**Background**

Residue, clinical and environmental laboratories extract samples in batches of capped tubes. Shaking each by hand on a single-tube mixer ties up a technician and gives uneven results. They need a bench vortex mixer that shakes a whole rack of tubes at once, held down by a padded clamp, and runs unattended.

**Goals**

- Take 50 conical 15 ml tubes (16.9 mm diameter, 120 mm long, caps 22 mm) in a removable rack.
- Also take three microplates of 127.76 x 85.48 mm side by side, and other ware up to 120 mm tall.
- Move every tube alike, on an orbit 3 to 4 mm across, at any set speed from 600 to 2,200 rpm with a full rack.
- Carry up to 4 kg of other ware, at reduced speed if need be.
- Time runs of up to 24 hours and show speed and time.
- Give free access from above for loading. The clamp stays on the instrument.
- Run 5,000 hours with a full rack without service to the drive.

**Constraints**

- When running: at most 520 mm wide, 270 mm deep and 480 mm high, without the mains plug.
- At most 17 kg without tubes.
- It must not walk on a smooth bench.
- Rooms from 4 to 40 °C. It is wiped with 70% ethanol. A 50 ml spill on top must drain away and must not reach mains parts.
- Mains 100 to 240 V through an IEC 60320 C14 inlet; safety to IEC 61010-1.
- 1,000 a year, at a factory cost of 700 euros at most.
- The maker is a laboratory instrument firm with machining, sheet metal, welding, finishing and assembly. Its regular suppliers cover castings, plastic and rubber moulding, extrusions, foam, printed films, electronics, springs, gears and standard drive parts.

The designer's answer:

**What 2,500 rpm does to a tray**

1. **Orbit and speed.** I choose an orbit of 3.6 mm, so a throw of 1.8 mm, and a top speed of 2,500 rpm for reserve. The acceleration is 0.0018 m x (262 rad/s)² = 123 m/s². The tray and what moves with it come to about 0.7 kg. A full rack makes that 1.6 kg, or about 200 N; 4 kg of ware makes it 4.7 kg, or 580 N. I size the drive for 580 N although such loads should run slower.

2. **Platform.** The rack needs 240 x 132 mm and three microplates need 257 x 128 mm. A tray of 300 x 178 mm inside its rims takes both, and even four microplates two by two.

**Keeping every tube on the same circle**

3. **Four idler cranks guide the tray.** Rubber mounts would be cheaper, but they would shear 1.8 mm each way 150,000 times an hour, and they let the tray twist, so corner tubes would move differently. Instead, one crank of the same throw stands under each corner, in 608 ball bearings. The four carry the tray, its load and the clamp's push, about 100 N together, and stop it turning.

4. **The driven pin carries no weight.** It slides freely in the tray's 6001 bearing. All five throws must agree within 0.02 mm, because the tray ties them together.

5. **A separate spindle.** With the crank on an 8 mm motor shaft, 580 N at 23.5 mm would give 270 MPa in the shaft and load the motor's bearings. The spindle is C45 steel, 17 mm, with a 12 mm pin: 580 x 23.5 / 169 mm³ = 81 MPa at the pin's root. It runs in two 6203 bearings.

6. **Motor beside the spindle.** A 55 mm motor in line below, with a coupling in the pulley's place, would lift tray and clamp by about 55 mm. That uses up the height limit and makes the instrument rock more. Beside it, the motor drives through a toothed belt on pulleys of 36 and 40 teeth, and runs at 2,780 rpm for 2,500 at the tray. The motor is brushless, because brushes would wear within 5,000 hours.

**Standing still on the bench**

7. **A fixed counterweight, set for the full rack.** An adjustable one adds parts and a step the user can forget. A steel half disc of 34 mm radius, 16 mm thick, has a moment of 3.06 kg mm, which balances 3.06 / 1.8 = 1.7 kg. That leaves about 10 N if a full rack circles whole, about 60 N if its caps stay still, and 120 N with an empty tray. It hangs below the load, so a rocking couple remains.

8. **A heavy base.** A 10 mm steel plate, 370 x 192 mm, weighs about 4.7 kg and keeps the mass low. Aluminium would save 3 kg, which the mass limit doesn't require, and the instrument would shake more. Four rubber suction feet are to hold it.

**A clamp that gets out of the way**

9. **A plate on two posts.** A hinged lid meets ware of different heights at an angle. A lift-off plate breaks the brief. My plate slides level on both posts, then swings about the taller one.
   - At rack height the foam pads are squeezed by 7 mm in all. The caps stay still while the tube tips circle.
   - Each knob's M8 stud bears on its post. At 1.2 N m it presses with 1.2 / (0.2 x 0.008) = 750 N, which holds about 110 N by friction at 0.15.
   - Raised 69 mm, the left stud enters a ring groove that carries the plate. Its underside is then 9 mm above the short post.
   - The upper pad still hangs below that post's top, so its two far corners are bevelled; they swing past with 2 mm to spare.
   - The plate is 6 mm aluminium. Under 50 N at mid-span it bends about 0.2 mm; at 3 mm thick it would bend eight times as much and press unevenly.
   - The tray's rim comes within 2.8 mm of the posts in each turn, and the wedge beside a bare round post would catch a finger. A square rubber sleeve on each post, the finger guard, fills the wedge. Its flat face stays 1.2 to 4.8 mm from the rim, against 12 mm for the test finger of IEC 61010-1. It ends 25 mm below the plate's lowest position.

**Spills through a deck that must have holes**

10. **Let liquid through, and keep the supply and drive board out of its path.** Legs, posts and crank pin need open holes. The leg holes are 34 mm, so that the housing passes over the legs' 28 mm feet. Power supply and drive board each stand in a sheet channel, 8 mm above the base, with walls up to 1.5 mm below the deck. The base has three drains and two large openings.
   - The leg holes end only 1 mm outside the channels, so liquid could creep along the deck's underside into them. A rubber lip in each hole hangs 2 mm below the channels' tops and sheds drips outside. Its 31 mm bore leaves the 20 mm leg 3.7 mm at the closest point of the orbit.
   - Liquid falling through the crank hole would land on the counterweight, which could fling it through the 1.5 mm gap above the channels. A rubber rim round the hole stands 6 mm above the deck and 6 mm below the bearing holder.
   - Liquid running down the rear wall would reach the inlet. A sloping rail above it forms a gutter and leads the liquid off to one side.

11. **Panel.** A sloped panel carries seven keys under one sealed film. Eight digits show four of speed and four of hours and minutes.

**Making it for 700 euros at 1,000 a year**

- Housing: 1.5 mm steel, laser-cut and folded, with two pressed ends and the rail above the inlet welded on. A plastic housing this size needs a large mould that 1,000 a year pays off slowly.
- Base, motor plate, counterweight: laser-cut plate; the fitted bores and threads of base and counterweight are machined afterwards.
- Tray and channels: 5052 aluminium, cut and folded, the tray with open corners. One channel serves both sides, turned round.
- Pedestals, legs, collars, spindle housing, bearing holder: turned 6061 aluminium. The 6203 seats are 0.03 mm tight, because aluminium at 65 °C outgrows a 40 mm ring by 0.02 mm.
- Spindle and idler cranks: turned C45, their pins in offset jaws.
- Posts: stainless 303 bar, ground to 21.8 mm for collars bored 22.
- Pads and rack: foam cut with a band knife; the rack's holes are routed.
- Feet: rubber moulded over a bolt.
- Leg lips and crank rim: moulded rubber. Finger guards: extruded rubber, cut to length.
- Bought: motor, 24 V 50 W supply, inlet with switch and fuse, bearings, circlips, belt, pulleys, knobs and screws.

**Order of assembly**

1. Build each idler crank into its leg and pedestal, and the spindle into its housing; screw them to the base from below.
2. Hang the motor from its plate, set it on the spacers, loop on the belt, tension it in the slots, and fit the counterweight.
3. Fit the channels with supply and drive board, and wire the base.
4. Fit panel board, windows, overlay and inlet to the coated housing. Connect it, lower it over the legs and screw it on from below. Bond the lips and the rim into the deck.
5. Screw in the feet and bolt on the posts, the long one over its dowel. Slide the finger guards down the posts and bond them to the deck.
6. Lower the tray. Tighten the leg screws while turning it by hand, so the cranks find their places.
7. Lay in pad and rack, slide on the clamp, and fit the knobs.

**Check against the brief**

- 50 tubes, three microplates: met, with 10 x 5 holes 23 x 25 mm apart for 22 mm caps, and 257 x 128 mm of plates in 300 x 178 mm. Ware to 120 mm: met; the pads can stand about 140 mm apart with both studs still on their posts.
- Orbit 3 to 4 mm: met at the tray, 3.6 mm; clamped tubes circle less towards their caps, and miss it there. The buyer has yet to say where the orbit counts; if along the whole tube, the clamp must circle with the tray.
- 600 to 2,200 rpm: the drive is laid out for 500 to 2,500; to be tested with a full rack.
- 4 kg: to be tested, at reduced speed. The cranks are strong enough: 81 MPa at the drive pin's root, even tripled by its sharp corner, stays below C45's yield of 305 MPa, and an idler with a quarter of the load sees about 34 MPa. But the pads' grip on such ware and the tipping of tall ware are still to be worked out. At 2,500 rpm about 370 N would stay unbalanced; at 1,250 rpm, a quarter of that. The tray's twisting resonance is estimated near 2,800 rpm with 4 kg, too close to top speed. Instructions alone wouldn't enforce the limit, so an acceleration sensor on the drive board, not in the model yet, must stop the motor when the base shakes too hard. Its threshold is to be found by test.
- 24-hour timer: to be tested.
- Access from above: met with the plate swung 135° or further; at 90° it still covers a corner of the rack. The swung plate and knob reach 400 mm from the left post, so that space must be free.
- 5,000 hours: the crank bearing works out above 100,000 hours with a full rack, (5,400 / 200)³ x 10⁶ / 150,000 = 131,000; the other bearings, belt, motor and foam to be tested.
- Size: met, 464 x 240 x 427 mm with the knobs backed out, within 520 x 270 x 480 mm.
- Mass: met, 14.9 kg of 17 kg without tubes.
- No walking: to be tested, above all with an empty tray. Its 120 N against 146 N of weight needs friction of 0.8, which rubber may not give. The feet's suction and the rocking couple must be worked out; if the feet fall short, the drive must cap the empty tray's speed.
- 4 to 40 °C, ethanol: to be tested.
- Spill: to be tested, above all at the leg lips, the crank rim, the rail above the inlet and the rear vents, over which that rail must be lengthened, at a flatter slope to stay below the deck, if they let liquid in. The motor, at 24 V, has no guard.
- C14 inlet: met. Voltage range and IEC 61010-1: to be tested, including the gap between the tray and the finger guards.
- 700 euros: not costed; the parts list must be priced before release. Cut and folded sheet, bar parts, the shared channel and standard bearings serve it.

**Open points**

Besides the orbit and the cost, four tests hold up the release:
- whether the finger guards keep fingertips out of the gap beside the tray
- the threshold at which the cut-out, once built in, stops heavy ware run too fast
- whether the feet keep it in place with an empty tray
- whether a spill stays off the mains side.

design.py (build123d, millimetres) builds the pieces and their assembly, and ends with product, the parts list, where each made piece names the folder of its shop programs. Its other words: bodies: what moves as one, the first standing still; joins: how the copies of a body hold; joints: a tree, each at 0 in the pose drawn; after: joints that move first; holds_by: the pair that keeps a setting, or hand, or load; loose: taken away before the rest moves; loops: pins that close a linkage; couples: gears, screws, belts and cables; order: each copy with the way it comes from, and how far; show: about six seconds of the product at work; comes_out: pulls right out; tube: a soft hose that may be pinched shut; in_place: wound, tied or threaded where it sits; carries: the load of its use; yearly: how many are made in a year; spec: the ratings, loads, sizes and flows of such a product; turn: leaves its place by turning; harnesses: wires and cables with their ends, holds and runs, cut to length; tolerances: datums, sizes and fits that matter, by piece. Part 1 of 2:

FILE: design.py
"""Multi-tube vortex mixer with foam clamp: 3.6 mm orbit, 500 to 2500 rpm, 50 tubes of 15 ml."""

from collections import namedtuple
from math import copysign, cos, pi, radians, sin, sqrt, tan

from build123d import *


# Feet and base plate
FOOT_D, FOOT_H, FOOT_NECK, FOOT_CUP_H, FOOT_LIP = 36, 14, 18, 6, 0.8
FOOT_HOLLOW, FOOT_BOLT, FOOT_BOLT_Z = 2.5, (6, 12), 11  # depth of the cup, and the shoulder of the bolt in the rubber
BASE_L, BASE_W, BASE_T, BASE_R, BASE_Y = 370, 192, 10, 3, -5
BASE_TOP = FOOT_H + BASE_T
FEET = [(x, BASE_Y + y) for x in (-163, 163) for y in (-72, 72)]
CASE_SCREWS = [(x, BASE_Y + y) for x in (-177, 177) for y in (-89, 89)]
BASE_EARTH = (24, 72)
DRAIN_D, DRAINS, SCUPPER = 7, [(x, 0) for x in (-140, 0, 140)], (56, 90, 10)  # spills run out, and air comes in under each guard
CLEAR = {3: 3.4, 4: 4.5, 5: 5.5, 6: 6.6, 8: 9}  # clearance holes, ISO 273
PITCH = {3: 0.5, 4: 0.7, 5: 0.8, 6: 1, 8: 1.25}
EDGE, CORNER = 0.5, 1  # chamfer on turned pieces; corner of windows and film
POST_M, DRIVE_M, SMALL_M, MINI_M = 8, 5, 4, 3  # tapped holes

# Housing: a folded shell between two pressed ends
CASE_L, CASE_H, CASE_T, CASE_R = 382, 90, 1.5, 5
CASE_BACK, CASE_BROW, SLOPE, SLOPE_L = 95, -93, 50, 73  # y of the rear wall and of the panel's top edge
END_DEPTH, END_R = 7, 4.5  # the seam lies under the paint
SHELL_L = CASE_L - 2 * END_DEPTH
CASE_TOP = BASE_TOP + CASE_H
NOSE = (CASE_BROW - SLOPE_L * cos(radians(SLOPE)), CASE_TOP - SLOPE_L * sin(radians(SLOPE)))
CHIN = (NOSE[0] + (NOSE[1] - BASE_TOP) / tan(radians(SLOPE)), BASE_TOP)
CASE_CORNERS = [(CASE_BACK, BASE_TOP), (CASE_BACK, CASE_TOP), (CASE_BROW, CASE_TOP), NOSE, CHIN]
FLANGE_FRONT, FLANGE_BACK = -84, 78  # edges of the flanges that lie on the base
FLANGE_RELIEF = (320, 182, 3)  # between the screws they are cut back to pass the drive
LEG_HOLE, POST_HOLE, CRANK_HOLE = 34, 27, 27
LIP_BORE, LIP_FLANGE, LIP_FLANGE_T, LIP_DROP = 31, 38, 1, 5  # rubber lips in the leg holes end below the splash guards' tops
RIM_BORE, RIM_D, RIM_H = 24, 30, 6  # the rubber rim round the crank hole is narrower than the bearing holder above it
RAIL_L, RAIL_W, RAIL_T, RAIL_Z, RAIL_TILT = 76, 6, 1, 100, 4  # gutter above the inlet, lower at its right end
CLINCH_HOLE, STANDOFF_HOLE, STUD_HOLE = 5.4, 4.2, 4
VENTS, VENT_Z, VENT_L, VENT_W = [-110 + 10 * i for i in range(15)], 70, 40, 3
INLET_AT, INLET_CUT = (85, 80), (47.5, 27.5)  # IEC 60320 C14 inlet with switch and fuse
INLET_TABS = {"L": (-7, -15.5), "N": (7, -15.5), "E": (0, -11.5), "1a": (-4, 10.5), "2a": (4, 10.5), "1b": (-4, 17.5), "2b": (4, 17.5)}
INLET_DEPTH, ROCKER_Y = 24, 14
CASE_EARTH, TOOTHED_T, LUG_T = (48, 90), 0.5, 0.8  # earth stud; each ring terminal lies between two toothed washers

# Panel: x across, y up the slope from its top edge
PANEL = Plane((0, CASE_BROW, CASE_TOP), x_dir=(1, 0, 0), z_dir=(0, -sin(radians(SLOPE)), cos(radians(SLOPE))))
OVERLAY_L, OVERLAY_W, OVERLAY_T, OVERLAY_Y = 370, 62, 0.3, -34
DISPLAY_Y, VIEW = -14.5, (84, 13)
WINDOW, LAMP_WINDOW, WINDOW_PLAY = (90, 17), (8, 8), 0.4  # clear panes, bonded behind the overlay to keep spills out
WINDOW_T = 2  # the display backs its pane against a finger
KEYS = {"short": (-58, -43, 16), "speed up": (-19, -32.5, 14), "speed down": (-19, -53, 14), "time up": (19, -32.5, 14),
        "time down": (19, -53, 14), "stop": (58, -32.5, 16), "start": (58, -53, 16)}  # x, y, diameter
KEY_PLACES = [key[:2] for key in KEYS.values()]
KEY_RISE, LAMP_AT, LAMP_D = 0.7, (-58, -21), 3  # a key stands 0.2 clear of its button
KEY_HOLE, LAMP_LIFT = 12, 0.8  # behind the overlay
SWITCH_H, SWITCH_PINS, SWITCH_TRAVEL = 8.5, (6.5, 4.5), 0.25
LCD_DRILL, LAMP_DRILL, SWITCH_DRILL = 1, 0.9, 1.1
LCD, LCD_T, LCD_PINS, LCD_PITCH, LCD_PIN_Y, BACKLIGHT_T = (88, 20), 2.8, 22, 2.54, -11.3, 3

# Circuit boards and power supply; the drive board and the supply are each raised in a splash guard
BOARD_T, BOARD_R, STANDOFF_H, BOARD_HOLE = 1.6, 2, 8, 3.2
PANEL_BOARD, PANEL_BOARD_Y = (148, 58), -32
PANEL_SCREWS = [(side * x, y) for side in (-1, 1) for x, y in ((68, -9), (39, -43))]
GUARD_X, GUARD_W, GUARD_H, GUARD_T, GUARD_R = 79.5, 86, 79, 1.5, 1.5  # the left one is the right one turned round
GUARD_FRONT, GUARD_BACK, NOTCH_L, NOTCH_W, NOTCH_H = -62, 84, 32, 12, 34  # wires leave by the notch, below the counterweight
GUARD_SCREWS, GUARD_Z = [(x, y) for x in (-20, 20) for y in (-56, 56)], BASE_TOP + STANDOFF_H
GUARD_FLOOR = GUARD_Z + GUARD_T
DRIVE_BOARD, DRIVE_AT = (80, 80), (-GUARD_X, 10)
DRIVE_SCREWS = [(x, y) for x in (-35, 35) for y in (-35, 35)]
SUPPLY, SUPPLY_STEP, SUPPLY_THREAD = (99, 82, 30), 17, 3  # its terminals face the rear; screws may enter it by 3
SUPPLY_SCREWS = [(x, y) for x in (-37, 37) for y in (-31, 31)]
TERMINALS, TERMINAL_PITCH, TERMINAL_H = ["live", "neutral", "earth", "minus", "plus"], 9.5, 17
TERMINAL_X, TERMINAL_Y, TERMINAL_ROW = (SUPPLY[0] - SUPPLY_STEP) / 2, -14.25, len(TERMINALS) * TERMINAL_PITCH + 1.5
TIE_MOUNTS, WALL_MOUNT, TIE_MOUNT, TIE_MOUNT_H = [(10, 52), (-50, 74)], (25, 56), 19, 4.5  # on the base, and in each guard
PANEL_CORES, HALL_CORES, PHASES = ["+5V", "GND", "RUN", "SPEED", "H1", "FAULT"], ["+5V", "GND", "H1", "H2", "H3"], ["U", "V", "W"]

# Ball bearings with shields, and their circlips to DIN 471 and DIN 472
Bearing = namedtuple("Bearing", "bore outside width ring shoulder fit tight")  # its seat is drawn in the middle of the fit's band
Clip = namedtuple("Clip", "d groove slot t edge lug b hole gap")
B608 = Bearing(8, 22, 7, 12.5, 19, "N7", 0.018)  # the load runs round all outer rings
B6001 = Bearing(12, 28, 8, 17, 24, "P7", 0.025)  # a grade tighter for seats in warm aluminium
B6203 = Bearing(17, 40, 12, 24.4, 35, "P7", 0.03)
IDLER_CLIP, SPINDLE_CLIP = Clip(8, 7.6, 0.9, 0.8, 2, 3.2, 1.5, 1.2, 1.8), Clip(17, 16.2, 1.1, 1, 2, 3.8, 2.3, 1.7, 3.3)
LEG_CLIP, HOLDER_CLIP = Clip(22, 23, 1.1, 1, 1.5, 4.2, 2.5, 2, 5.1), Clip(28, 29.4, 1.3, 1.2, 2.2, 4.8, 2.9, 2, 5.4)
SLIDING, FLOATING = 0.02, 0.01  # f6 for inner rings that are bonded on, g6 for the crank pin
RECESS = 4  # of the lower bearing in a pedestal or in the spindle housing

# Drive: the motor turns the crank spindle by a toothed belt
THROW = 1.8  # half the orbit
MOTOR_D, MOTOR_L, MOTOR_PILOT, MOTOR_PCD, SHAFT_D, SHAFT_L, FLAT = 57, 55, 25, 40, 8, 23, 0.5
SPACER_D, SPACER_H, MOTOR_PLATE, MOTOR_PLATE_T, MOTOR_PLATE_R, TENSION = 10, 56, (70, 62), 4, 6, 3  # slots tension the belt
MOTOR_Y, SPACERS = -62, [(x, y) for x in (-27.5, 27.5) for y in (-23, 23)]
MOTOR_Z, PILOT_HOLE = BASE_TOP + SPACER_H, MOTOR_PILOT + 0.4
MOTOR_PULLEY, SPINDLE_PULLEY = (36, SHAFT_D, 26, 18), (40, B6203.bore, 28, 28)  # GT2: teeth, bore, flange, hub
PULLEY_FACE, PULLEY_FLANGE, PULLEY_HUB, BELT_PITCH, BELT_W, BELT_T, CORD = 7, 1, 7, 2, 6, 0.63, 0.254
HOUSING_D, HOUSING_H, HOUSING_PCD, SPINDLE_COLLAR, SPINDLE_COLLAR_H = 58, 50, 49, 22, 4
SPINDLE_Z, PULLEY_HALF = BASE_TOP + HOUSING_H, PULLEY_FACE / 2 + PULLEY_FLANGE
BELT_Z = SPINDLE_Z + SPINDLE_COLLAR_H + PULLEY_HUB + PULLEY_HALF
WEIGHT_R, WEIGHT_HUB, WEIGHT_H, WEIGHT_TIP, WEIGHT_ROOT = 34, 28, 16, 3, 5
WEIGHT_Z = BELT_Z + PULLEY_HALF
SPINDLE_NECK, PIN_L = WEIGHT_Z + WEIGHT_H - SPINDLE_Z, 29  # the crank pin floats in the tray's bearing and carries no weight
HOLDER_D, HOLDER_H, HOLDER_FLANGE, HOLDER_FLANGE_T, HOLDER_PCD = 36, 17, 56, 6, 46

# Tray on four idler cranks, which carry it and keep it from turning
TRAY_L, TRAY_W, TRAY_H, TRAY_T, TRAY_R, TRAY_NOTCH, TRAY_Z = 300, 178, 19, 2, 2, 14, 143  # inside the rims
LEGS = [(x, y) for x in (-140.5, 140.5) for y in (-66, 66)]
LEG_D = 20
BELL_D, BELL_H, BELL_BORE_H = 28, 12, 13.5  # the leg's foot holds a bearing and sheds drips past the pedestal's
LEG_H, LEG_SCREWS, LEG_THREAD = 50, [(0, -5.5), (0, 5.5)], 9.5
PEDESTAL_D, PEDESTAL_H, PEDESTAL_PCD, BLOCK_THREAD = 34, 67, 28, 11.5
WEB_D, WEB_H, WEB_FACE, IDLER_CENTRE = 11.5, 4.6, 2, 3  # the web has a round shoulder for each bearing; the centre hole
IDLER_Z, LEG_Z = BASE_TOP + PEDESTAL_H, TRAY_Z - LEG_H

# Foam, rack and tubes
PAD_L, PAD_W, PAD_T = 299, 177, 25
PAD_TRIM = (7.5, 32.5)  # off the upper pad's two far corners, which swing 2 clear of the short post
RACK_L, RACK_W, RACK_H = 240, 132, 45  # it is set by hand in the middle of the pad
RACK_HOLE, RACK_PITCH, RACK_GRID = 16.5, (23, 25), (10, 5)
RACK_Z = TRAY_Z + TRAY_T + PAD_T
TUBE_D, TUBE_L, TUBE_CONE, TUBE_TIP, TUBE_WALL, CAP_D, CAP_H = 16.9, 120, 22, 4, 1, 22, 11  # 15 ml conical tube
TUBE_Z, SAMPLE_H = RACK_Z - 4, 74  # the clamp sinks the tips into the lower pad

# Posts and clamp
POST_X, POST_BORE, LONG_TOP, SHORT_TOP, POST_CHAMFER, POST_CENTRE = 167.5, 22, 427, 368, 0.8, 5
POST_D, POSTS = POST_BORE - 0.2, [(-POST_X, 0), (POST_X, 0)]
POST_SEAT, POST_THREAD = 3, 20
FINGER_FACE, FINGER_L, FINGER_W, FINGER_H = 12.5, 28.5, 32, 56  # the flat face, from the post's axis, clears the tray's rim by 1.2
DOWEL_D, DOWEL_L, DOWEL_AT, DOWEL_HOLE, DOWEL_DEPTH = 3, 10, 7.5, 3.1, 6  # a dowel keeps the long post's slot facing its knob
POST_Z = BASE_TOP - POST_SEAT
GROOVE_D, GROOVE_Z, GROOVE_W, SLOT_W, SLOT_Z = 18, 399, 16, 9, 179
SLOT_TOP = GROOVE_Z - 4 - SLOT_W / 2  # the slot stops short, so the groove's flank is unbroken
PLATE_L, PLATE_W, PLATE_T, PLATE_SIDE, PLATE_TIP, PLATE_R, PLATE_EDGE, PLATE_Z = 381, 178, 6, 294, 30, 6, 0.8, 308
PLATE_HOLE, PLATE_MOUTH, COLLAR_PCD, COLLAR_THREAD, SINK_D = 22.4, 27.2, 35, 11.5, 6.8  # the mouth finds the short post
COLLAR_D, COLLAR_H, COLLAR_MOUTH, KNOB_UP = 42, 44, 1.5, 20
KNOB_D, KNOB_H, KNOB_HUB, KNOB_HUB_H, KNOB_LOBES, KNOB_CORE, KNOB_M, KNOB_STUD = 40, 28, 17, 15, 5, 10, 8, 25
KNOB_Z = PLATE_Z + PLATE_T + KNOB_UP
LABEL, LABEL_T = (95, 25), 0.25
PARK = GROOVE_Z + KNOB_M / 2 - KNOB_Z  # the lift at which the left stud rests on the ring groove's lower flank
DROP = PLATE_Z - PAD_T - RACK_Z  # with no rack, the pads meet

UP = (Align.CENTER, Align.CENTER, Align.MIN)
DOWN = (Align.CENTER, Align.CENTER, Align.MAX)
FLIP = Rot(180, 0, 0)
REAR = Plane((0, CASE_BACK, 0), x_dir=(0, 0, 1), z_dir=(0, 1, 0))  # x is the height on it


def ring_of(diameter, count, start=0):
    """Evenly spaced places on a pitch circle."""
    angles = [radians(start + 360 * i / count) for i in range(count)]
    return [(diameter / 2 * cos(a), diameter / 2 * sin(a)) for a in angles]


def shifted(places, by):
    return [(x + by[0], y + by[1]) for x, y in places]


MOTOR_SCREWS, HOLDER_SCREWS, COLLAR_SCREWS = ring_of(MOTOR_PCD, 4), ring_of(HOLDER_PCD, 4, 45), ring_of(COLLAR_PCD, 3, 60)
HOUSING_SCREWS, PEDESTAL_SCREWS = ring_of(HOUSING_PCD, 4, 45), ring_of(PEDESTAL_PCD, 3, 60)
PEDESTAL_HOLES = [(x + copysign(1, x) * u, y + v) for x, y in LEGS for u, v in PEDESTAL_SCREWS]
LEG_HOLES = [place for leg in LEGS for place in shifted(LEG_SCREWS, leg)]
SUPPLY_HOLES = [(-y, x) for x, y in SUPPLY_SCREWS]
GUARD_HOLES = GUARD_SCREWS + SUPPLY_HOLES + shifted(DRIVE_SCREWS, (0, -DRIVE_AT[1]))
LEFT_PILLARS, RIGHT_PILLARS = shifted(DRIVE_SCREWS, DRIVE_AT), shifted(GUARD_SCREWS, (GUARD_X, 0))
MOTOR_POSTS, DOWEL = shifted(SPACERS, (0, MOTOR_Y)), (DOWEL_AT - POST_X, 0)
BASE_THREADS = {MINI_M: LEFT_PILLARS + RIGHT_PILLARS, SMALL_M: [BASE_EARTH], DRIVE_M: MOTOR_POSTS, FOOT_BOLT[0]: FEET}
BASE_HOLES = {CLEAR[MINI_M]: PEDESTAL_HOLES, CLEAR[SMALL_M]: CASE_SCREWS, CLEAR[DRIVE_M]: HOUSING_SCREWS, CLEAR[POST_M]: POSTS, DRAIN_D: DRAINS}
PLATE_SCREWS = [(side * (POST_X + x), y) for side in (-1, 1) for x, y in COLLAR_SCREWS]
RACK_HOLES = [(place.position.X, place.position.Y) for place in GridLocations(*RACK_PITCH, *RACK_GRID)]
LCD_HOLES = [((i - (LCD_PINS - 1) / 2) * LCD_PITCH, LCD_PIN_Y) for i in range(LCD_PINS)]
SWITCH_HOLES = [(x * SWITCH_PINS[0] / 2, y * SWITCH_PINS[1] / 2) for x in (-1, 1) for y in (-1, 1)]
LAMP_HOLES = [(-LCD_PITCH / 2, 0), (LCD_PITCH / 2, 0)]


def turned(*outline):
    """A body of revolution about z from its (radius, height) corners."""
    with BuildPart() as body:
        with BuildSketch(Plane.XZ):
            Polygon(*outline, align=None)
        revolve(axis=Axis.Z)
    return body.part


# ---------------------------------------------------------------- base and housing
def foot_form():
    with BuildPart() as foot:
        with BuildSketch(Plane.XZ) as section:
            Polygon((0, FOOT_HOLLOW), (FOOT_NECK / 4, FOOT_HOLLOW), (FOOT_D / 2 - 2, 0), (FOOT_D / 2, 0), (FOOT_D / 2, FOOT_LIP),
                    (FOOT_NECK / 2, FOOT_CUP_H), (FOOT_NECK / 2, FOOT_H), (0, FOOT_H), align=None)
            fillet([v for v in section.vertices() if abs(v.Y - FOOT_CUP_H) < 0.01], 3)
        revolve(axis=Axis.Z)
    return foot.part


def make_foot():
    with BuildPart() as foot:
        add(foot_form())
        with Locations(Pos(0, 0, FOOT_BOLT_Z) * FLIP):
            add(make_hex_bolt(*FOOT_BOLT), mode=Mode.SUBTRACT)
    return foot.part


def make_base_plate():
    with BuildPart() as base:
        with BuildSketch():
            with Locations((0, BASE_Y)):
                RectangleRounded(BASE_L, BASE_W, BASE_R)
            with Locations((-GUARD_X, 0), (GUARD_X, 0)):
                RectangleRounded(*SCUPPER, mode=Mode.SUBTRACT)
        extrude(amount=BASE_T)
        for d, places in (*BASE_THREADS.items(), *BASE_HOLES.items(), (DOWEL_D, [DOWEL])):
            with Locations(*places):
                Hole(d / 2)
        with Locations((0, 0, BASE_T)), Locations(*POSTS):
            Hole(POST_BORE / 2, POST_SEAT)
    return base.part


def case_section(inset=0):
    """The housing as seen from its end, inset from the outside."""
    with BuildSketch() as section:
        Polygon(*CASE_CORNERS, align=None)
        fillet(section.vertices(), CASE_R)
        if inset:
            offset(amount=-inset)
    return section.sketch


def make_housing_shell():
    with BuildPart() as shell:
        with BuildSketch(Plane.YZ):
            add(case_section())
            add(case_section(CASE_T), mode=Mode.SUBTRACT)
            with Locations(((FLANGE_FRONT + FLANGE_BACK) / 2, BASE_TOP)):
                Rectangle(FLANGE_BACK - FLANGE_FRONT, 4 * CASE_T, mode=Mode.SUBTRACT)
        extrude(amount=SHELL_L / 2, both=True)
        with BuildSketch(Plane.XY.offset(CASE_TOP)):
            Circle(CRANK_HOLE / 2)
            with Locations(*LEGS):
                Circle(LEG_HOLE / 2)
            with Locations(*POSTS):
                Circle(POST_HOLE / 2)
        with BuildSketch(PANEL):
            for place, size in (((0, DISPLAY_Y), WINDOW), (LAMP_AT, LAMP_WINDOW)):
                with Locations(place):
                    RectangleRounded(*size, CORNER)
            for places, d in ((KEY_PLACES, KEY_HOLE), (PANEL_SCREWS, STANDOFF_HOLE)):
                with Locations(*places):
                    Circle(d / 2)
        with BuildSketch(REAR):
            with Locations(INLET_AT[::-1]):
                RectangleRounded(*INLET_CUT[::-1], CORNER)
            with Locations(CASE_EARTH[::-1]):
                Circle(STUD_HOLE / 2)
            with Locations(*[(VENT_Z, x) for x in VENTS]):
                SlotOverall(VENT_L, VENT_W)
        with BuildSketch(Plane.XY.offset(BASE_TOP + CASE_T)):
            with Locations(*CASE_SCREWS):
                Circle(CLINCH_HOLE / 2)
            with Locations((0, BASE_Y)):
                RectangleRounded(*FLANGE_RELIEF)
        extrude(amount=-CASE_T, mode=Mode.SUBTRACT)
    return shell.part


def end_form(inset=0):
    """The solid form of the right end, inset from its outside; the rim stands on x = 0."""
    with BuildPart() as form:
        with BuildSketch(Plane.YZ):
            add(case_section(inset))
        extrude(amount=END_DEPTH - inset)
        fillet(form.faces().sort_by(Axis.X)[-1].edges(), END_R - inset)
    return form.part


def make_right_end():
    with BuildPart() as end:
        add(end_form())
        add(end_form(CASE_T), mode=Mode.SUBTRACT)
    return end.part


def make_left_end():
    return mirror(make_right_end(), about=Plane.YZ)


def make_leg_lip():  # about the deck's upper face, as is the crank rim
    return turned((LIP_BORE / 2, -LIP_DROP), (LEG_HOLE / 2, -LIP_DROP), (LEG_HOLE / 2, 0), (LIP_FLANGE / 2, 0),
                  (LIP_FLANGE / 2, LIP_FLANGE_T), (LIP_BORE / 2, LIP_FLANGE_T))


def make_crank_rim():
    return turned((RIM_BORE / 2, -CASE_T), (CRANK_HOLE / 2, -CASE_T), (CRANK_HOLE / 2, 0), (RIM_D / 2, 0),
                  (RIM_D / 2, RIM_H), (RIM_BORE / 2, RIM_H))


def make_drip_rail():
    """A folded angle that forms a gutter with the rear wall."""
    inner = RAIL_W - RAIL_T
    with BuildPart() as rail:
        with BuildSketch(Plane.YZ) as section:
            Polygon((0, 0), (RAIL_W, 0), (RAIL_W, RAIL_W), (inner, RAIL_W), (inner, RAIL_T), (0, RAIL_T), align=None)
            fillet([v for v in section.vertices() if abs(v.X - RAIL_W) < 0.01 and abs(v.Y) < 0.01], 2 * RAIL_T)
            fillet([v for v in section.vertices() if abs(v.X - inner) < 0.01 and abs(v.Y - RAIL_T) < 0.01], RAIL_T)
        extrude(amount=RAIL_L / 2, both=True)
    return rail.part


def make_overlay():
    with BuildPart() as overlay:
        with BuildSketch():
            with Locations((0, OVERLAY_Y)):
                RectangleRounded(OVERLAY_L, OVERLAY_W, CORNER)
            with Locations((0, DISPLAY_Y)):
                RectangleRounded(*VIEW, CORNER, mode=Mode.SUBTRACT)
            with Locations(LAMP_AT):
                Circle(LAMP_D / 2, mode=Mode.SUBTRACT)
        extrude(amount=OVERLAY_T)
        for x, y, d in KEYS.values():  # embossed keys
            with Locations((x, y, OVERLAY_T)):
                Cone(d / 2 + KEY_RISE, d / 2, KEY_RISE, align=UP)
            with Locations((x, y, 0)):
                Cone(d / 2 + KEY_RISE, d / 2, KEY_RISE, align=UP, mode=Mode.SUBTRACT)
    return overlay.part


def make_window(opening=WINDOW, thickness=WINDOW_T):
    with BuildPart() as window:
        with BuildSketch():
            RectangleRounded(opening[0] - WINDOW_PLAY, opening[1] - WINDOW_PLAY, CORNER)
        extrude(amount=thickness)
    return window.part


def make_lamp_window():
    return make_window(LAMP_WINDOW, CASE_T)


def make_panel_board():
    with BuildPart() as board:
        with BuildSketch():
            with Locations((0, PANEL_BOARD_Y)):
                RectangleRounded(*PANEL_BOARD, BOARD_R)
            for places, d in ((PANEL_SCREWS, BOARD_HOLE), (shifted(LCD_HOLES, (0, DISPLAY_Y)), LCD_DRILL),
                              (shifted(LAMP_HOLES, LAMP_AT), LAMP_DRILL), *[(shifted(SWITCH_HOLES, key), SWITCH_DRILL) for key in KEY_PLACES]):
                with Locations(*places):
                    Circle(d / 2, mode=Mode.SUBTRACT)
        extrude(amount=BOARD_T)
    return board.part


def make_drive_board():
    with BuildPart() as board:
        with BuildSketch():
            RectangleRounded(*DRIVE_BOARD, BOARD_R)
            with Locations(*DRIVE_SCREWS):
                Circle(BOARD_HOLE / 2, mode=Mode.SUBTRACT)
        extrude(amount=BOARD_T)
    return board.part


def make_splash_guard():
    with BuildPart() as guard:
        with BuildSketch(Plane.XZ.offset(-GUARD_BACK)):
            RectangleRounded(GUARD_W, 2 * GUARD_H, GUARD_R + GUARD_T, align=(Align.CENTER, Align.MIN))
            offset(amount=-GUARD_T, mode=Mode.SUBTRACT)
            Rectangle(GUARD_W, GUARD_H, align=(Align.CENTER, Align.MIN), mode=Mode.INTERSECT)
        extrude(amount=GUARD_BACK - GUARD_FRONT)
        with Locations((-GUARD_W / 2, GUARD_BACK)):
            Box(2 * NOTCH_W, 2 * NOTCH_L, 2 * NOTCH_H, mode=Mode.SUBTRACT)
        with Locations(*GUARD_HOLES):
            Hole(CLEAR[MINI_M] / 2)
    return guard.part


# ---------------------------------------------------------------- drive and tray
def make_spacer():
    with BuildPart() as spacer:
        Cylinder(SPACER_D / 2, SPACER_H, align=UP)
        chamfer(spacer.edges().filter_by(GeomType.CIRCLE), EDGE)
        Hole(CLEAR[DRIVE_M] / 2)
    return spacer.part


def make_motor_plate():
    with BuildPart() as plate:
        with BuildSketch():
            RectangleRounded(*MOTOR_PLATE, MOTOR_PLATE_R)
            Circle(PILOT_HOLE / 2, mode=Mode.SUBTRACT)
            with Locations(*MOTOR_SCREWS):
                Circle(CLEAR[SMALL_M] / 2, mode=Mode.SUBTRACT)
            with Locations(*SPACERS):
                SlotCenterToCenter(TENSION, CLEAR[DRIVE_M], rotation=90, mode=Mode.SUBTRACT)
        extrude(amount=MOTOR_PLATE_T)
    return plate.part


def bearing_block(d, height, bearing, screws, thread_d):
    """A column with a bearing seat at each end, screwed to the base from below."""
    with BuildPart() as block:
        Cylinder(d / 2, height, align=UP)
        Hole(bearing.shoulder / 2)
        for place, depth in ((Pos(0, 0, height), bearing.width), (FLIP, RECESS + bearing.width)):
            with Locations(place):
                Hole((bearing.outside - bearing.tight) / 2, depth)
        ends = block.edges().filter_by(GeomType.CIRCLE).group_by(Axis.Z)
        chamfer(ends[0] + ends[-1], EDGE)
        with Locations(*screws):
            Cylinder(thread_d / 2, BLOCK_THREAD, align=UP, mode=Mode.SUBTRACT)
    return block.part


def make_spindle_housing():
    return bearing_block(HOUSING_D, HOUSING_H, B6203, HOUSING_SCREWS, DRIVE_M)


def make_pedestal():
    return bearing_block(PEDESTAL_D, PEDESTAL_H, B608, PEDESTAL_SCREWS, MINI_M)


def journal(clip, length):
    """It runs up through bearings of this length, and ends beyond the groove of their circlip."""
    r, floor, flank = (clip.d - SLIDING) / 2, clip.groove / 2, length + clip.slot
    end = flank + clip.edge
    return turned((0, 0), (r, 0), (r, length), (floor, length), (floor, flank), (r, flank), (r, end - EDGE), (r - EDGE, end), (0, end))


def make_spindle():
    with BuildPart() as spindle:
        Cylinder((B6203.bore - SLIDING) / 2, SPINDLE_NECK, align=UP)
        chamfer(spindle.edges().group_by(Axis.Z)[-1], EDGE)
        with Locations((B6203.bore / 2 - FLAT, 0)):  # flat for the set screws
            Box(FLAT, B6203.bore, SPINDLE_NECK, align=(Align.MIN, Align.CENTER, Align.MIN), mode=Mode.SUBTRACT)
        Cylinder(SPINDLE_COLLAR / 2, SPINDLE_COLLAR_H, align=UP)
        add(FLIP * journal(SPINDLE_CLIP, HOUSING_H - RECESS))
        with Locations((THROW, 0, SPINDLE_NECK)):
            Cylinder((B6001.bore - FLOATING) / 2, PIN_L, align=UP)
        chamfer(spindle.edges().group_by(Axis.Z)[-1], EDGE)
    return spindle.part


def make_idler_crank():
    with BuildPart() as crank:
        add(FLIP * journal(IDLER_CLIP, PEDESTAL_H - RECESS))
        with Locations(crank.faces().sort_by(Axis.Z)[0]):
            Cone(0, IDLER_CENTRE / 2, IDLER_CENTRE / 2, align=DOWN, mode=Mode.SUBTRACT)
        with BuildSketch():
            Circle(WEB_D / 2)
            with Locations((THROW, 0)):
                Circle(WEB_D / 2, mode=Mode.INTERSECT)
        extrude(amount=WEB_H)
        with Locations((0, 0), (THROW, 0, WEB_H - WEB_FACE)):
            Cylinder(WEB_D / 2, WEB_FACE, align=UP)
        with Locations((THROW, 0, WEB_H)):
            add(journal(IDLER_CLIP, B608.width))
    return crank.part


def weight_outline():
    """Half a disc, opposite the crank pin."""
    with BuildSketch() as weight:
        Circle(WEIGHT_R)
        Rectangle(WEIGHT_R, 2 * WEIGHT_R, align=(Align.MIN, Align.CENTER), mode=Mode.SUBTRACT)
        Circle(WEIGHT_HUB / 2)
        fillet([v for v in weight.vertices() if abs(v.X) < 0.01 and abs(v.Y) > WEIGHT_R - 1], WEIGHT_TIP)
        fillet([v for v in weight.vertices() if abs(v.X) < 0.01 and abs(v.Y) < WEIGHT_HUB / 2 + 1], WEIGHT_ROOT)
    return weight.sketch


def make_counterweight():
    with BuildPart() as weight:
        extrude(weight_outline(), amount=WEIGHT_H)
        Hole(B6203.bore / 2)
        with Locations(Pos(0, 0, WEIGHT_H / 2) * Rot(0, 90, 0)):
            Cylinder(DRIVE_M / 2, WEIGHT_HUB / 2, align=UP, mode=Mode.SUBTRACT)  # set screw
    return weight.part


def bearing_seat(bearing, clip):
    """The room for a bearing that is pressed in from below, and for its circlip."""
    r, floor, flank = (bearing.outside - bearing.tight) / 2, clip.groove / 2, clip.edge + clip.slot
    return turned((0, 0), (r + EDGE, 0), (r, EDGE), (r, clip.edge), (floor, clip.edge), (floor, flank), (r, flank),
                  (r, flank + bearing.width), (0, flank + bearing.width))


def make_bearing_holder():
    with BuildPart() as holder:
        Cylinder(HOLDER_D / 2, HOLDER_H, align=UP)
        chamfer(holder.edges().group_by(Axis.Z)[0], EDGE)
        with Locations((0, 0, HOLDER_H)):
            Cylinder(HOLDER_FLANGE / 2, HOLDER_FLANGE_T, align=DOWN)
        Hole(B6001.shoulder / 2)
        add(bearing_seat(B6001, HOLDER_CLIP), mode=Mode.SUBTRACT)
        with Locations(*HOLDER_SCREWS):
            Hole(SMALL_M / 2)
    return holder.part


def make_leg():
    with BuildPart() as leg:
        add(turned((0, 0), (BELL_D / 2, 0), (BELL_D / 2, BELL_H), (LEG_D / 2, BELL_H + (BELL_D - LEG_D) / 2), (LEG_D / 2, LEG_H), (0, LEG_H)))
        ends = leg.edges().filter_by(GeomType.CIRCLE).group_by(Axis.Z)
        chamfer(ends[0] + ends[-1], EDGE)
        add(bearing_seat(B608, LEG_CLIP), mode=Mode.SUBTRACT)
        Cylinder(B608.shoulder / 2, BELL_BORE_H, align=UP, mode=Mode.SUBTRACT)
        with Locations((0, 0, LEG_H)), Locations(*LEG_SCREWS):
            Hole(SMALL_M / 2, LEG_THREAD)
    return leg.part


def make_tray():
    bend = TRAY_R + TRAY_T
    with BuildPart() as tray:
        for length, width, turn in ((TRAY_L, TRAY_W, 0), (TRAY_W, TRAY_L, 90)):  # two crossed channels leave the corners open
            end = Plane.YZ.rotated((0, 0, turn))
            side, half = Plane.XZ.rotated((0, 0, turn)), length / 2 - TRAY_R
            with BuildPart():
                with BuildSketch(end):
                    RectangleRounded(width + 2 * TRAY_T, 4 * TRAY_H, bend, align=(Align.CENTER, Align.MIN))
                    offset(amount=-TRAY_T, mode=Mode.SUBTRACT)
                extrude(amount=half, both=True)
                with BuildSketch(side):
                    Polygon((-half, 0), (half, 0), (half, bend), (half - TRAY_NOTCH, TRAY_H), (TRAY_NOTCH - half, TRAY_H), (-half, bend), align=None)
                extrude(amount=width, both=True, mode=Mode.INTERSECT)
        with Locations(*LEG_HOLES, *HOLDER_SCREWS):
            Hole(CLEAR[SMALL_M] / 2)
    return tray.part


def make_pad():
    with BuildPart() as pad:
        Box(PAD_L, PAD_W, PAD_T, align=UP)
    return pad.part


def upper_pad_corners():
    x, y = PAD_L / 2, PAD_W / 2
    half = [(x, y - PAD_TRIM[1]), (x - PAD_TRIM[0], y), (-x, y)]
    return half + [(u, -v) for u, v in reversed(half)]


def make_upper_pad():
    with BuildPart() as pad:
        with BuildSketch():
            Polygon(*upper_pad_corners(), align=None)
        extrude(amount=PAD_T)
    return pad.part


def make_rack():
    with BuildPart() as rack:
        with BuildSketch():
            Rectangle(RACK_L, RACK_W)
            with Locations(*RACK_HOLES):
                Circle(RACK_HOLE / 2, mode=Mode.SUBTRACT)
        extrude(amount=RACK_H)
    return rack.part


# ---------------------------------------------------------------- posts and clamp
def make_post(top):
    length = top - POST_Z
    with BuildPart() as post:
        Cylinder(POST_D / 2, length, align=UP)
        chamfer(post.edges().filter_by(GeomType.CIRCLE), POST_CHAMFER)
        Cylinder(POST_M / 2, POST_THREAD, align=UP, mode=Mode.SUBTRACT)
        with Locations((0, 0, length)):
            Cone(0, POST_CENTRE / 2, POST_CENTRE / 2, align=DOWN, mode=Mode.SUBTRACT)
    return post.part


def make_short_post():
    return make_post(SHORT_TOP)


def make_long_post():
    with BuildPart() as post:
        add(make_post(LONG_TOP))
        with BuildSketch(Plane.XY.offset(GROOVE_Z - POST_Z)):  # ring groove that carries the parked plate
            Circle(POST_BORE / 2)
            Circle(GROOVE_D / 2, mode=Mode.SUBTRACT)
        extrude(amount=GROOVE_W, mode=Mode.SUBTRACT)
        with BuildSketch(Plane.YZ.offset(-GROOVE_D / 2)):  # slot that guides the left stud
            with Locations((0, (SLOT_Z + SLOT_TOP) / 2 - POST_Z)):
                SlotCenterToCenter(SLOT_TOP - SLOT_Z, SLOT_W, rotation=90)
        extrude(amount=-POST_D, mode=Mode.SUBTRACT)
        with Locations((DOWEL_AT, 0)):
            Cylinder(DOWEL_HOLE / 2, DOWEL_DEPTH, align=UP, mode=Mode.SUBTRACT)
    return post.part


def make_finger_guard():
    """A sleeve for a post; its flat face fills the wedge between post and tray."""
    with BuildPart() as guard:
        with BuildSketch():
            with Locations((-FINGER_FACE, 0)):
                Rectangle(FINGER_L, FINGER_W, align=(Align.MIN, Align.CENTER))
            Circle(POST_BORE / 2, mode=Mode.SUBTRACT)
        extrude(amount=FINGER_H)
    return guard.part


def plate_outline():
    quarter = [(PLATE_L / 2, PLATE_TIP / 2), (PLATE_SIDE / 2, PLATE_W / 2)]
    half = quarter + [(-x, y) for x, y in reversed(quarter)]
    with BuildSketch() as outline:
        Polygon(*half, *[(-x, -y) for x, y in half], align=None)
        fillet(outline.vertices(), PLATE_R)
    return outline.sketch


def make_top_plate():
    with BuildPart() as plate:
        extrude(plate_outline(), amount=PLATE_T)
        chamfer(plate.faces().sort_by(Axis.Z)[-1].edges(), PLATE_EDGE)
        for places, d, sink in ((POSTS, PLATE_HOLE, PLATE_MOUTH), (PLATE_SCREWS, CLEAR[MINI_M], SINK_D)):
            with Locations(*[Pos(x, y) * FLIP for x, y in places]):
                CounterSinkHole(d / 2, sink / 2, counter_sink_angle=90)
    return plate.part


def make_collar():
    with BuildPart() as collar:
        Cylinder(COLLAR_D / 2, COLLAR_H, align=UP)
        chamfer(collar.edges().filter_by(GeomType.CIRCLE), EDGE)
        for place, mouth in ((Pos(0, 0, COLLAR_H), COLLAR_MOUTH), (FLIP, EDGE)):
            with Locations(place):
                CounterSinkHole(POST_BORE / 2, POST_BORE / 2 + mouth, counter_sink_angle=90)
        with Locations(*COLLAR_SCREWS):
            Cylinder(MINI_M / 2, COLLAR_THREAD, align=UP, mode=Mode.SUBTRACT)
        with Locations(Pos(0, 0, KNOB_UP) * Rot(0, 90, 0)):
            Cylinder(KNOB_M / 2, COLLAR_D / 2, align=UP, mode=Mode.SUBTRACT)
    return collar.part


def make_label():
    with BuildPart() as label:
        with BuildSketch():
            RectangleRounded(*LABEL, CORNER)
        extrude(amount=LABEL_T)
    return label.part


# ---------------------------------------------------------------- bought: standard parts
def shank(d, length):
    return [(d / 2, 0), (d / 2, 0.12 * d - length), (0.38 * d, -length), (0, -length)]


def with_socket(screw, top, af):
    with BuildPart() as part:
        add(screw)
        with BuildSketch(Plane.XY.offset(top)):
            RegularPolygon(af / 2, 6, major_radius=False)
        extrude(amount=-0.6 * af, mode=Mode.SUBTRACT)
    return part.part


def make_cap_screw(d, length):  # ISO 4762
    r, af = {3: (2.75, 2.5), 5: (4.25, 4)}[d]
    return with_socket(turned((0, d), (0.9 * r, d), (r, 0.9 * d), (r, 0), *shank(d, length)), d, af)


def make_button_screw(d, length):  # ISO 7380
    r, h = 0.95 * d, 0.55 * d
    return with_socket(turned((0, h), (0.4 * r, h), (0.9 * r, 0.4 * h), (r, 0.15 * h), (r, 0), *shank(d, length)), h, 0.6 * d)


def make_sunk_screw(d, length):  # ISO 10642
    return with_socket(turned((0, 0), (1.12 * d, 0), (d / 2, -0.62 * d), *shank(d, length)[1:]), 0, 0.6 * d)


def make_set_screw(d, length):  # ISO 4026
    return with_socket(turned((0, 0), *shank(d, length)), 0, d / 2)


def make_pan_screw(d, length):  # ISO 7045
    r, h = {3: (2.8, 2.4), 4: (4, 3.1)}[d]
    with BuildPart() as screw:
        add(turned((0, h), (0.6 * r, h), (r, 0.45 * h), (r, 0), *shank(d, length)))
        with Locations((0, 0, h)):
            for turn in (0, 90):
                Box(d, 0.2 * d, h, rotation=(0, 0, turn), mode=Mode.SUBTRACT)
    return screw.part


def make_hexagon(af, height, bore=0):  # ISO 4032 nuts, bolt heads, stand-offs
    with BuildPart() as hexagon:
        with BuildSketch():
            RegularPolygon(af / 2, 6, major_radius=False)
            if bore:
                Circle(bore / 2, mode=Mode.SUBTRACT)
        extrude(amount=height)
    return hexagon.part


def make_hex_bolt(d, length):  # ISO 4017
    with BuildPart() as bolt:
        add(make_hexagon(*{6: (10, 4), 8: (13, 5.3)}[d]))
        add(turned((0, 0), *shank(d, length)))
    return bolt.part


def make_ring(bore, outside, height):  # washers, clinch stand-offs
    return turned((bore / 2, 0), (outside / 2, 0), (outside / 2, height), (bore / 2, height))


def make_clinch_nut():
    return turned((2, -0.9), (CLINCH_HOLE / 2, -0.9), (CLINCH_HOLE / 2, 0), (3.95, 0), (3.95, 2), (2, 2))


def make_pin(d, length):  # ISO 2338 dowel, clinch stud
    with BuildPart() as pin:
        Cylinder(d / 2, length, align=UP)
        chamfer(pin.edges().filter_by(GeomType.CIRCLE), 0.1 * d)
    return pin.part


def make_board_standoff():
    with BuildPart() as standoff:
        add(make_hexagon(5.5, STANDOFF_H))
        with Locations((0, 0, STANDOFF_H)):
            Hole(3 / 2, 6)
        Cylinder(3 / 2, 6, align=DOWN)
    return standoff.part


def make_inner_ring(bearing):
    return make_ring(bearing.bore, bearing.ring, bearing.width)


def make_outer_ring(bearing):
    return make_ring(bearing.ring + 0.2, bearing.outside, bearing.width)


def make_circlip(clip):  # as it sits in its groove, on a shaft or in a bore
    r, way, across = clip.groove / 2, copysign(1, clip.d - clip.groove), (clip.gap + clip.lug) / 2
    rims = sorted([(r, 0), (r + way * 0.8 * clip.b, way * 0.2 * clip.b)], reverse=True)
    down = sqrt((r + way * clip.lug / 2) ** 2 - across**2)
    with BuildPart() as ring:
        with BuildSketch():
            for (radius, y), mode in zip(rims, (Mode.ADD, Mode.SUBTRACT)):
                with Locations((0, y)):
                    Circle(radius, mode=mode)
            with Locations((-across, -down), (across, -down)):
                Circle(0.45 * clip.lug)
                Circle(clip.hole / 2, mode=Mode.SUBTRACT)
            Rectangle(clip.gap, clip.d, align=(Align.CENTER, Align.MAX), mode=Mode.SUBTRACT)
        extrude(amount=clip.t)
    return ring.part


def tip_radius(teeth):
    return teeth * BELT_PITCH / (2 * pi) - CORD


def make_pulley(teeth, bore, flange, hub):  # about the belt's middle; pulleys and belt are drawn without teeth
    with BuildPart() as pulley:
        Cylinder(flange / 2, 2 * PULLEY_HALF)
        Cylinder(flange / 2, PULLEY_FACE, mode=Mode.SUBTRACT)
        Cylinder(tip_radius(teeth), PULLEY_FACE)
        with Locations((0, 0, PULLEY_HALF)):
            Cylinder(hub / 2, PULLEY_HUB, align=UP)
        Hole(bore / 2)
        with Locations(Pos(0, 0, PULLEY_HALF + PULLEY_HUB / 2) * Rot(0, 90, 0)):
            Cylinder(SMALL_M / 2, hub / 2, align=UP, mode=Mode.SUBTRACT)  # set screw
    return pulley.part


def make_belt():
    big, small = tip_radius(SPINDLE_PULLEY[0]), tip_radius(MOTOR_PULLEY[0])
    lean = (big - small) / MOTOR_Y
    wide = sqrt(1 - lean**2)
    with BuildPart() as belt:
        with BuildSketch():
            for more, mode in ((BELT_T, Mode.ADD), (0, Mode.SUBTRACT)):
                with BuildLine() as loop:
                    a = ThreePointArc(*[((big + more) * x, (big + more) * y) for x, y in ((wide, lean), (0, 1), (-wide, lean))])
                    b = ThreePointArc(*[((small + more) * x, MOTOR_Y + (small + more) * y) for x, y in ((-wide, lean), (0, -1), (wide, lean))])
                    Line(a @ 1, b @ 0)
                    Line(b @ 1, a @ 0)
                make_face(loop.edges(), mode=mode)
        extrude(amount=BELT_W / 2, both=True)
    return belt.part


# ---------------------------------------------------------------- bought: units
def make_motor():
    with BuildPart() as motor:
        Cylinder(MOTOR_D / 2, MOTOR_L, align=DOWN)
        chamfer(motor.edges().filter_by(GeomType.CIRCLE), 1)
        Cylinder(MOTOR_PILOT / 2, 2, align=UP)
        with Locations((0, 0, 2)):
            Hole(SHAFT_D / 2 + 0.02, MOTOR_L - 5)
        with Locations(*MOTOR_SCREWS):
            Cylinder(4 / 2, 7, align=DOWN, mode=Mode.SUBTRACT)
    return motor.part


def make_motor_shaft():
    with BuildPart() as shaft:
        with Locations((0, 0, SHAFT_L)):
            Cylinder(SHAFT_D / 2 - 0.01, SHAFT_L + MOTOR_L - 7.05, align=DOWN)
        with Locations((SHAFT_D - FLAT, 0, SHAFT_L)):
            Box(SHAFT_D, SHAFT_D, 15, align=DOWN, mode=Mode.SUBTRACT)
    return shaft.part


def make_power_supply():
    length, width, height = SUPPLY
    with BuildPart() as supply:
        Box(length, width, 2, align=UP)
        fillet(supply.edges().filter_by(Axis.X).group_by(Axis.Z)[0], 1.5)
        with Locations((-SUPPLY_STEP / 2, 0)):
            with Locations((0, 0, height)):
                Box(length - SUPPLY_STEP, width, height - 2, align=DOWN)
            with Locations((0, 0, height)), GridLocations(8, 8, 8, 8):
                Cylinder(2.5, 2, mode=Mode.SUBTRACT)  # vents
        with Locations((TERMINAL_X - 1, TERMINAL_Y)):
            Box(SUPPLY_STEP - 2, TERMINAL_ROW, TERMINAL_H, align=UP)
            with GridLocations(0, TERMINAL_PITCH, 1, len(TERMINALS) + 1):
                Box(SUPPLY_STEP - 2, 1.5, height - 5, align=UP)
        with Locations((TERMINAL_X, TERMINAL_Y, TERMINAL_H)), GridLocations(0, TERMINAL_PITCH, 1, len(TERMINALS)):
            Cylinder(0.35 * TERMINAL_PITCH, 2.5, align=UP)
            with Locations((0, 0, 2.5)):
                Box(0.6 * TERMINAL_PITCH, 1, 1.6, mode=Mode.SUBTRACT)
        with Locations(Pos(length / 2 - SUPPLY_STEP, width / 2 - 5, height / 2) * Rot(0, 90, 0)):
            Cylinder(2.5, 4, align=UP)  # trimmer
        with Locations(*SUPPLY_SCREWS):
            Cylinder(3 / 2, SUPPLY_THREAD, align=UP, mode=Mode.SUBTRACT)
    return supply.part


def make_terminal_cover():
    with BuildPart() as cover:
        with Locations((SUPPLY[0] / 2, TERMINAL_Y, SUPPLY[2] - 0.5)):
            for length, height in ((SUPPLY_STEP - 0.3, 1.2), (1.2, 7)):
                Box(length, TERMINAL_ROW, height, align=(Align.MAX, Align.CENTER, Align.MAX))
    return cover.part


def make_tie_mount():
    with BuildPart() as mount:
        Box(TIE_MOUNT, TIE_MOUNT, 1.5, align=UP)
        Box(9, 5, TIE_MOUNT_H, align=UP)
        with Locations((0, 0, 1.5)):
            Box(4.5, 5, 1.8, align=UP, mode=Mode.SUBTRACT)
    return mount.part


def make_inlet():
    high, wide = INLET_CUT
    with BuildPart() as inlet:
        with BuildSketch():
            RectangleRounded(31, 51.5, 2)
        extrude(amount=3)
        with BuildSketch():
            RectangleRounded(wide - 0.4, high - 0.4, 2.3)
        extrude(amount=-INLET_DEPTH)
        with BuildSketch(Plane.XY.offset(3)):  # C14 mouth
            with Locations((0, -13.5)):
                Polygon((-12.3, -8.3), (12.3, -8.3), (12.3, 3.3), (7.3, 8.3), (-7.3, 8.3), (-12.3, 3.3), align=None)
        extrude(amount=-16.5, mode=Mode.SUBTRACT)
        with Locations(*[(*INLET_TABS[pin], -14) for pin in "LNE"]):
            Box(2, 4, 15.5, align=UP)
        with Locations(*[(*tab, -INLET_DEPTH) for tab in INLET_TABS.values()]):
            Box(0.8, 4.8, 8, align=DOWN)
        with Locations((0, ROCKER_Y, 3)):
            Box(19.2, 13, 18, mode=Mode.SUBTRACT)
        with BuildSketch(Plane.XY.offset(3)):  # fuse drawer
            Rectangle(24, 8)
            Rectangle(23, 7, mode=Mode.SUBTRACT)
        extrude(amount=-1.5, mode=Mode.SUBTRACT)
        with BuildSketch(Plane.XZ):  # snaps
            Polygon((wide / 2 - 0.5, -CASE_T - 7), (wide / 2 + 0.6, -CASE_T - 0.1), (wide / 2 - 0.5, -CASE_T - 0.1), align=None)
            mirror(about=Plane.YZ)
        extrude(amount=4, both=True)
    return inlet.part


def make_rocker():
    with BuildPart() as rocker:
        with BuildSketch(Plane.XZ):
            Polygon((-8.2, -3), (8.2, -3), (8.8, 3.2), (0, 1.8), (-8.8, 3.2), align=None)
        extrude(amount=6.3, both=True)
    return rocker.part


def make_switch():
    with BuildPart() as switch:
        Box(6, 6, 3.5, align=UP)
        with Locations((0, 0, 3.5)):
            Hole(1.85, 1.3)
        with Locations(*[(x, y, 1.3) for x, y in SWITCH_HOLES]):
            Box(0.6, 0.7, 4.5, align=DOWN)
    return switch.part


def make_switch_button():
    return turned((0, 2.7), (1.75, 2.7), (1.75, SWITCH_H), (0, SWITCH_H))


def make_display():
    with BuildPart() as display:
        Box(*LCD, BACKLIGHT_T + LCD_T, align=UP)
        with Locations(*[(x, y, BACKLIGHT_T + 1) for x, y in LCD_HOLES]):
            Box(0.6, 0.3, 7.5, align=DOWN)
            Box(0.6, 1.5, 0.3, align=(Align.CENTER, Align.MIN, Align.MAX))
    return display.part


def make_lamp():
    with BuildPart() as lamp:
        Cylinder(1.9, 1, align=UP)
        Cylinder(LAMP_D / 2, 5.2, align=UP)
        fillet(lamp.edges().group_by(Axis.Z)[-1], 1.4)
        with Locations(*LAMP_HOLES):
            Box(0.5, 0.5, 4, align=DOWN)
    return lamp.part


def make_knob():
    with BuildPart() as knob:
        with BuildSketch(Plane.XY.offset(KNOB_HUB_H)) as star:
            Circle(KNOB_D / 2 + 0.5)
            with PolarLocations(0.7 * KNOB_D, KNOB_LOBES):
                Circle(0.3 * KNOB_D, mode=Mode.SUBTRACT)
            fillet(star.vertices(), 4)
        extrude(amount=KNOB_H - KNOB_HUB_H)
        fillet(knob.edges().filter_by(Plane.XY), 1.5)
        Cone(KNOB_HUB / 2 - 0.5, KNOB_HUB / 2 + 0.5, KNOB_HUB_H, align=UP)
        fillet(knob.edges().group_by(Axis.Z)[0], 1)
        Hole(KNOB_CORE / 2)
    return knob.part


def make_knob_stud():
    return turned((0, KNOB_H), (KNOB_CORE / 2, KNOB_H), (KNOB_CORE / 2, 0), (KNOB_M / 2, 0), (KNOB_M / 2, 0.5 - KNOB_STUD),
                  (KNOB_M / 2 - 0.5, -KNOB_STUD), (0, -KNOB_STUD))


def tube_inside(top, less=0):
    r = TUBE_D / 2 - TUBE_WALL - less
    return [(0, TUBE_WALL + less), (TUBE_TIP / 2 - TUBE_WALL / 2 - less, TUBE_WALL + less), (r, TUBE_CONE), (r, top)]


def make_tube():
    rim = TUBE_L - TUBE_WALL
    return turned((0, 0), (TUBE_TIP / 2, 0), (TUBE_D / 2, TUBE_CONE), (TUBE_D / 2, rim), *reversed(tube_inside(rim)))


def make_cap():
    rim, skirt = TUBE_L - TUBE_WALL, TUBE_L - CAP_H
    return turned((0, rim), (TUBE_D / 2, rim), (TUBE_D / 2, skirt), (CAP_D / 2, skirt), (CAP_D / 2, TUBE_L), (0, TUBE_L))


def make_sample():
    return turned(*tube_inside(SAMPLE_H, 0.02), (0, SAMPLE_H))


# ---------------------------------------------------------------- places
TRAY = Pos(THROW, 0, TRAY_Z)  # the crank points to the right
RACK = Pos(THROW, 0, RACK_Z)
MOTOR = Pos(0, MOTOR_Y, MOTOR_Z)
GUARDS = [Pos(-GUARD_X, 0, GUARD_Z) * Rot(0, 0, 180), Pos(GUARD_X, 0, GUARD_Z)]
BOARD_FACE = PANEL.location * Pos(0, 0, -STANDOFF_H)
SUPPLY_SEAT = Pos(GUARD_X, 0, GUARD_FLOOR) * Rot(0, 0, 90)
INLET = REAR.location * Pos(*INLET_AT[::-1])
EARTH_STUD = REAR.location * Pos(*CASE_EARTH[::-1]) * FLIP
LEFT_KNOB = Pos(-POST_X - GROOVE_D / 2 - KNOB_STUD, 0, KNOB_Z) * Rot(0, -90, 0)
RIGHT_KNOB = Pos(POST_X + POST_D / 2 + KNOB_STUD, 0, KNOB_Z) * Rot(0, 90, 0)
EARTHS = [EARTH_STUD * Pos(0, 0, CASE_T), Pos(*BASE_EARTH, BASE_TOP)]
PULLEYS = [Pos(0, MOTOR_Y, BELT_Z), Pos(0, 0, BELT_Z) * FLIP]
BEARING_Z, LEG_BEARING_Z = TRAY_Z - HOLDER_H + HOLDER_CLIP.edge + HOLDER_CLIP.slot, IDLER_Z + WEB_H


def at(places, z, turn=Rot(0, 0, 0)):
    return [Pos(x, y, z) * turn for x, y in places]


def set_screw_place(shaft_d, z, length):
    """Its tip bears on the flat of a shaft."""
    return Pos(shaft_d / 2 - FLAT + length, 0, z) * Rot(0, 90, 0)


GUARD_WALL = Plane((GUARD_W / 2 - GUARD_T, *WALL_MOUNT), x_dir=(0, 1, 0), z_dir=(-1, 0, 0)).location
MOUNTS = at(TIE_MOUNTS, BASE_TOP) + [guard * GUARD_WALL for guard in GUARDS]

if __name__ == "__main__":
    foot, foot_bolt, spacer, guard, pillar = make_foot(), make_hex_bolt(*FOOT_BOLT), make_spacer(), make_splash_guard(), make_board_standoff()
    pedestal, idler, leg = make_pedestal(), make_idler_crank(), make_leg()
    collar, knob, stud, tube, cap, sample = make_collar(), make_knob(), make_knob_stud(), make_tube(), make_cap(), make_sample()
    switch, button, board_screw = make_switch(), make_switch_button(), make_pan_screw(3, 6)
    legs, tubes, supply_screws = shifted(LEGS, (THROW, 0)), at(shifted(RACK_HOLES, (THROW, 0)), TUBE_Z), shifted(SUPPLY_HOLES, (GUARD_X, 0))
    spindle_bearings = [Pos(0, 0, SPINDLE_Z - B6203.width), Pos(0, 0, BASE_TOP + RECESS)]
    idler_bearings = at(LEGS, IDLER_Z - B608.width) + at(LEGS, BASE_TOP + RECESS) + at(legs, LEG_BEARING_Z)
    idler_clips = at(LEGS, BASE_TOP + RECESS, FLIP) + at(legs, LEG_BEARING_Z + B608.width)
    pulley_screws = [place * set_screw_place(d, PULLEY_HALF + PULLEY_HUB / 2, 5) for place, d in zip(PULLEYS, (SHAFT_D, B6203.bore))]
    assembly = Compound(children=[
        Pos(0, 0, FOOT_H) * make_base_plate(),  # Base plate-1
        *[place * foot for place in at(FEET, 0)],  # Foot
        *[place * foot_bolt for place in at(FEET, FOOT_BOLT_Z, FLIP)],  # Foot bolt
        Pos(0, 0, 0) * make_housing_shell(),  # Housing shell-1

        Pos(-SHELL_L / 2, 0, 0) * make_left_end(),  # Left end-1
        Pos(SHELL_L / 2, 0, 0) * make_right_end(),  # Right end-1
        Pos(INLET_AT[0], CASE_BACK, RAIL_Z) * Rot(0, RAIL_TILT, 0) * make_drip_rail(),  # Drip rail-1
        *[place * make_leg_lip() for place in at(LEGS, CASE_TOP)],  # Leg lip
        Pos(0, 0, CASE_TOP) * make_crank_rim(),  # Crank rim-1
        *[Pos(x, y, CASE_TOP) * Rot(0, 0, 180 * (x < 0)) * make_finger_guard() for x, y in POSTS],  # Finger guard
        *[place * make_clinch_nut() for place in at(CASE_SCREWS, BASE_TOP + CASE_T)],  # Clinch nut
        *[place * make_pan_screw(4, 16) for place in at(CASE_SCREWS, FOOT_H, FLIP)],  # Housing screw
        PANEL.location * make_overlay(),  # Overlay-1
        PANEL.location * Pos(0, DISPLAY_Y, -WINDOW_T) * make_window(),  # Window-1
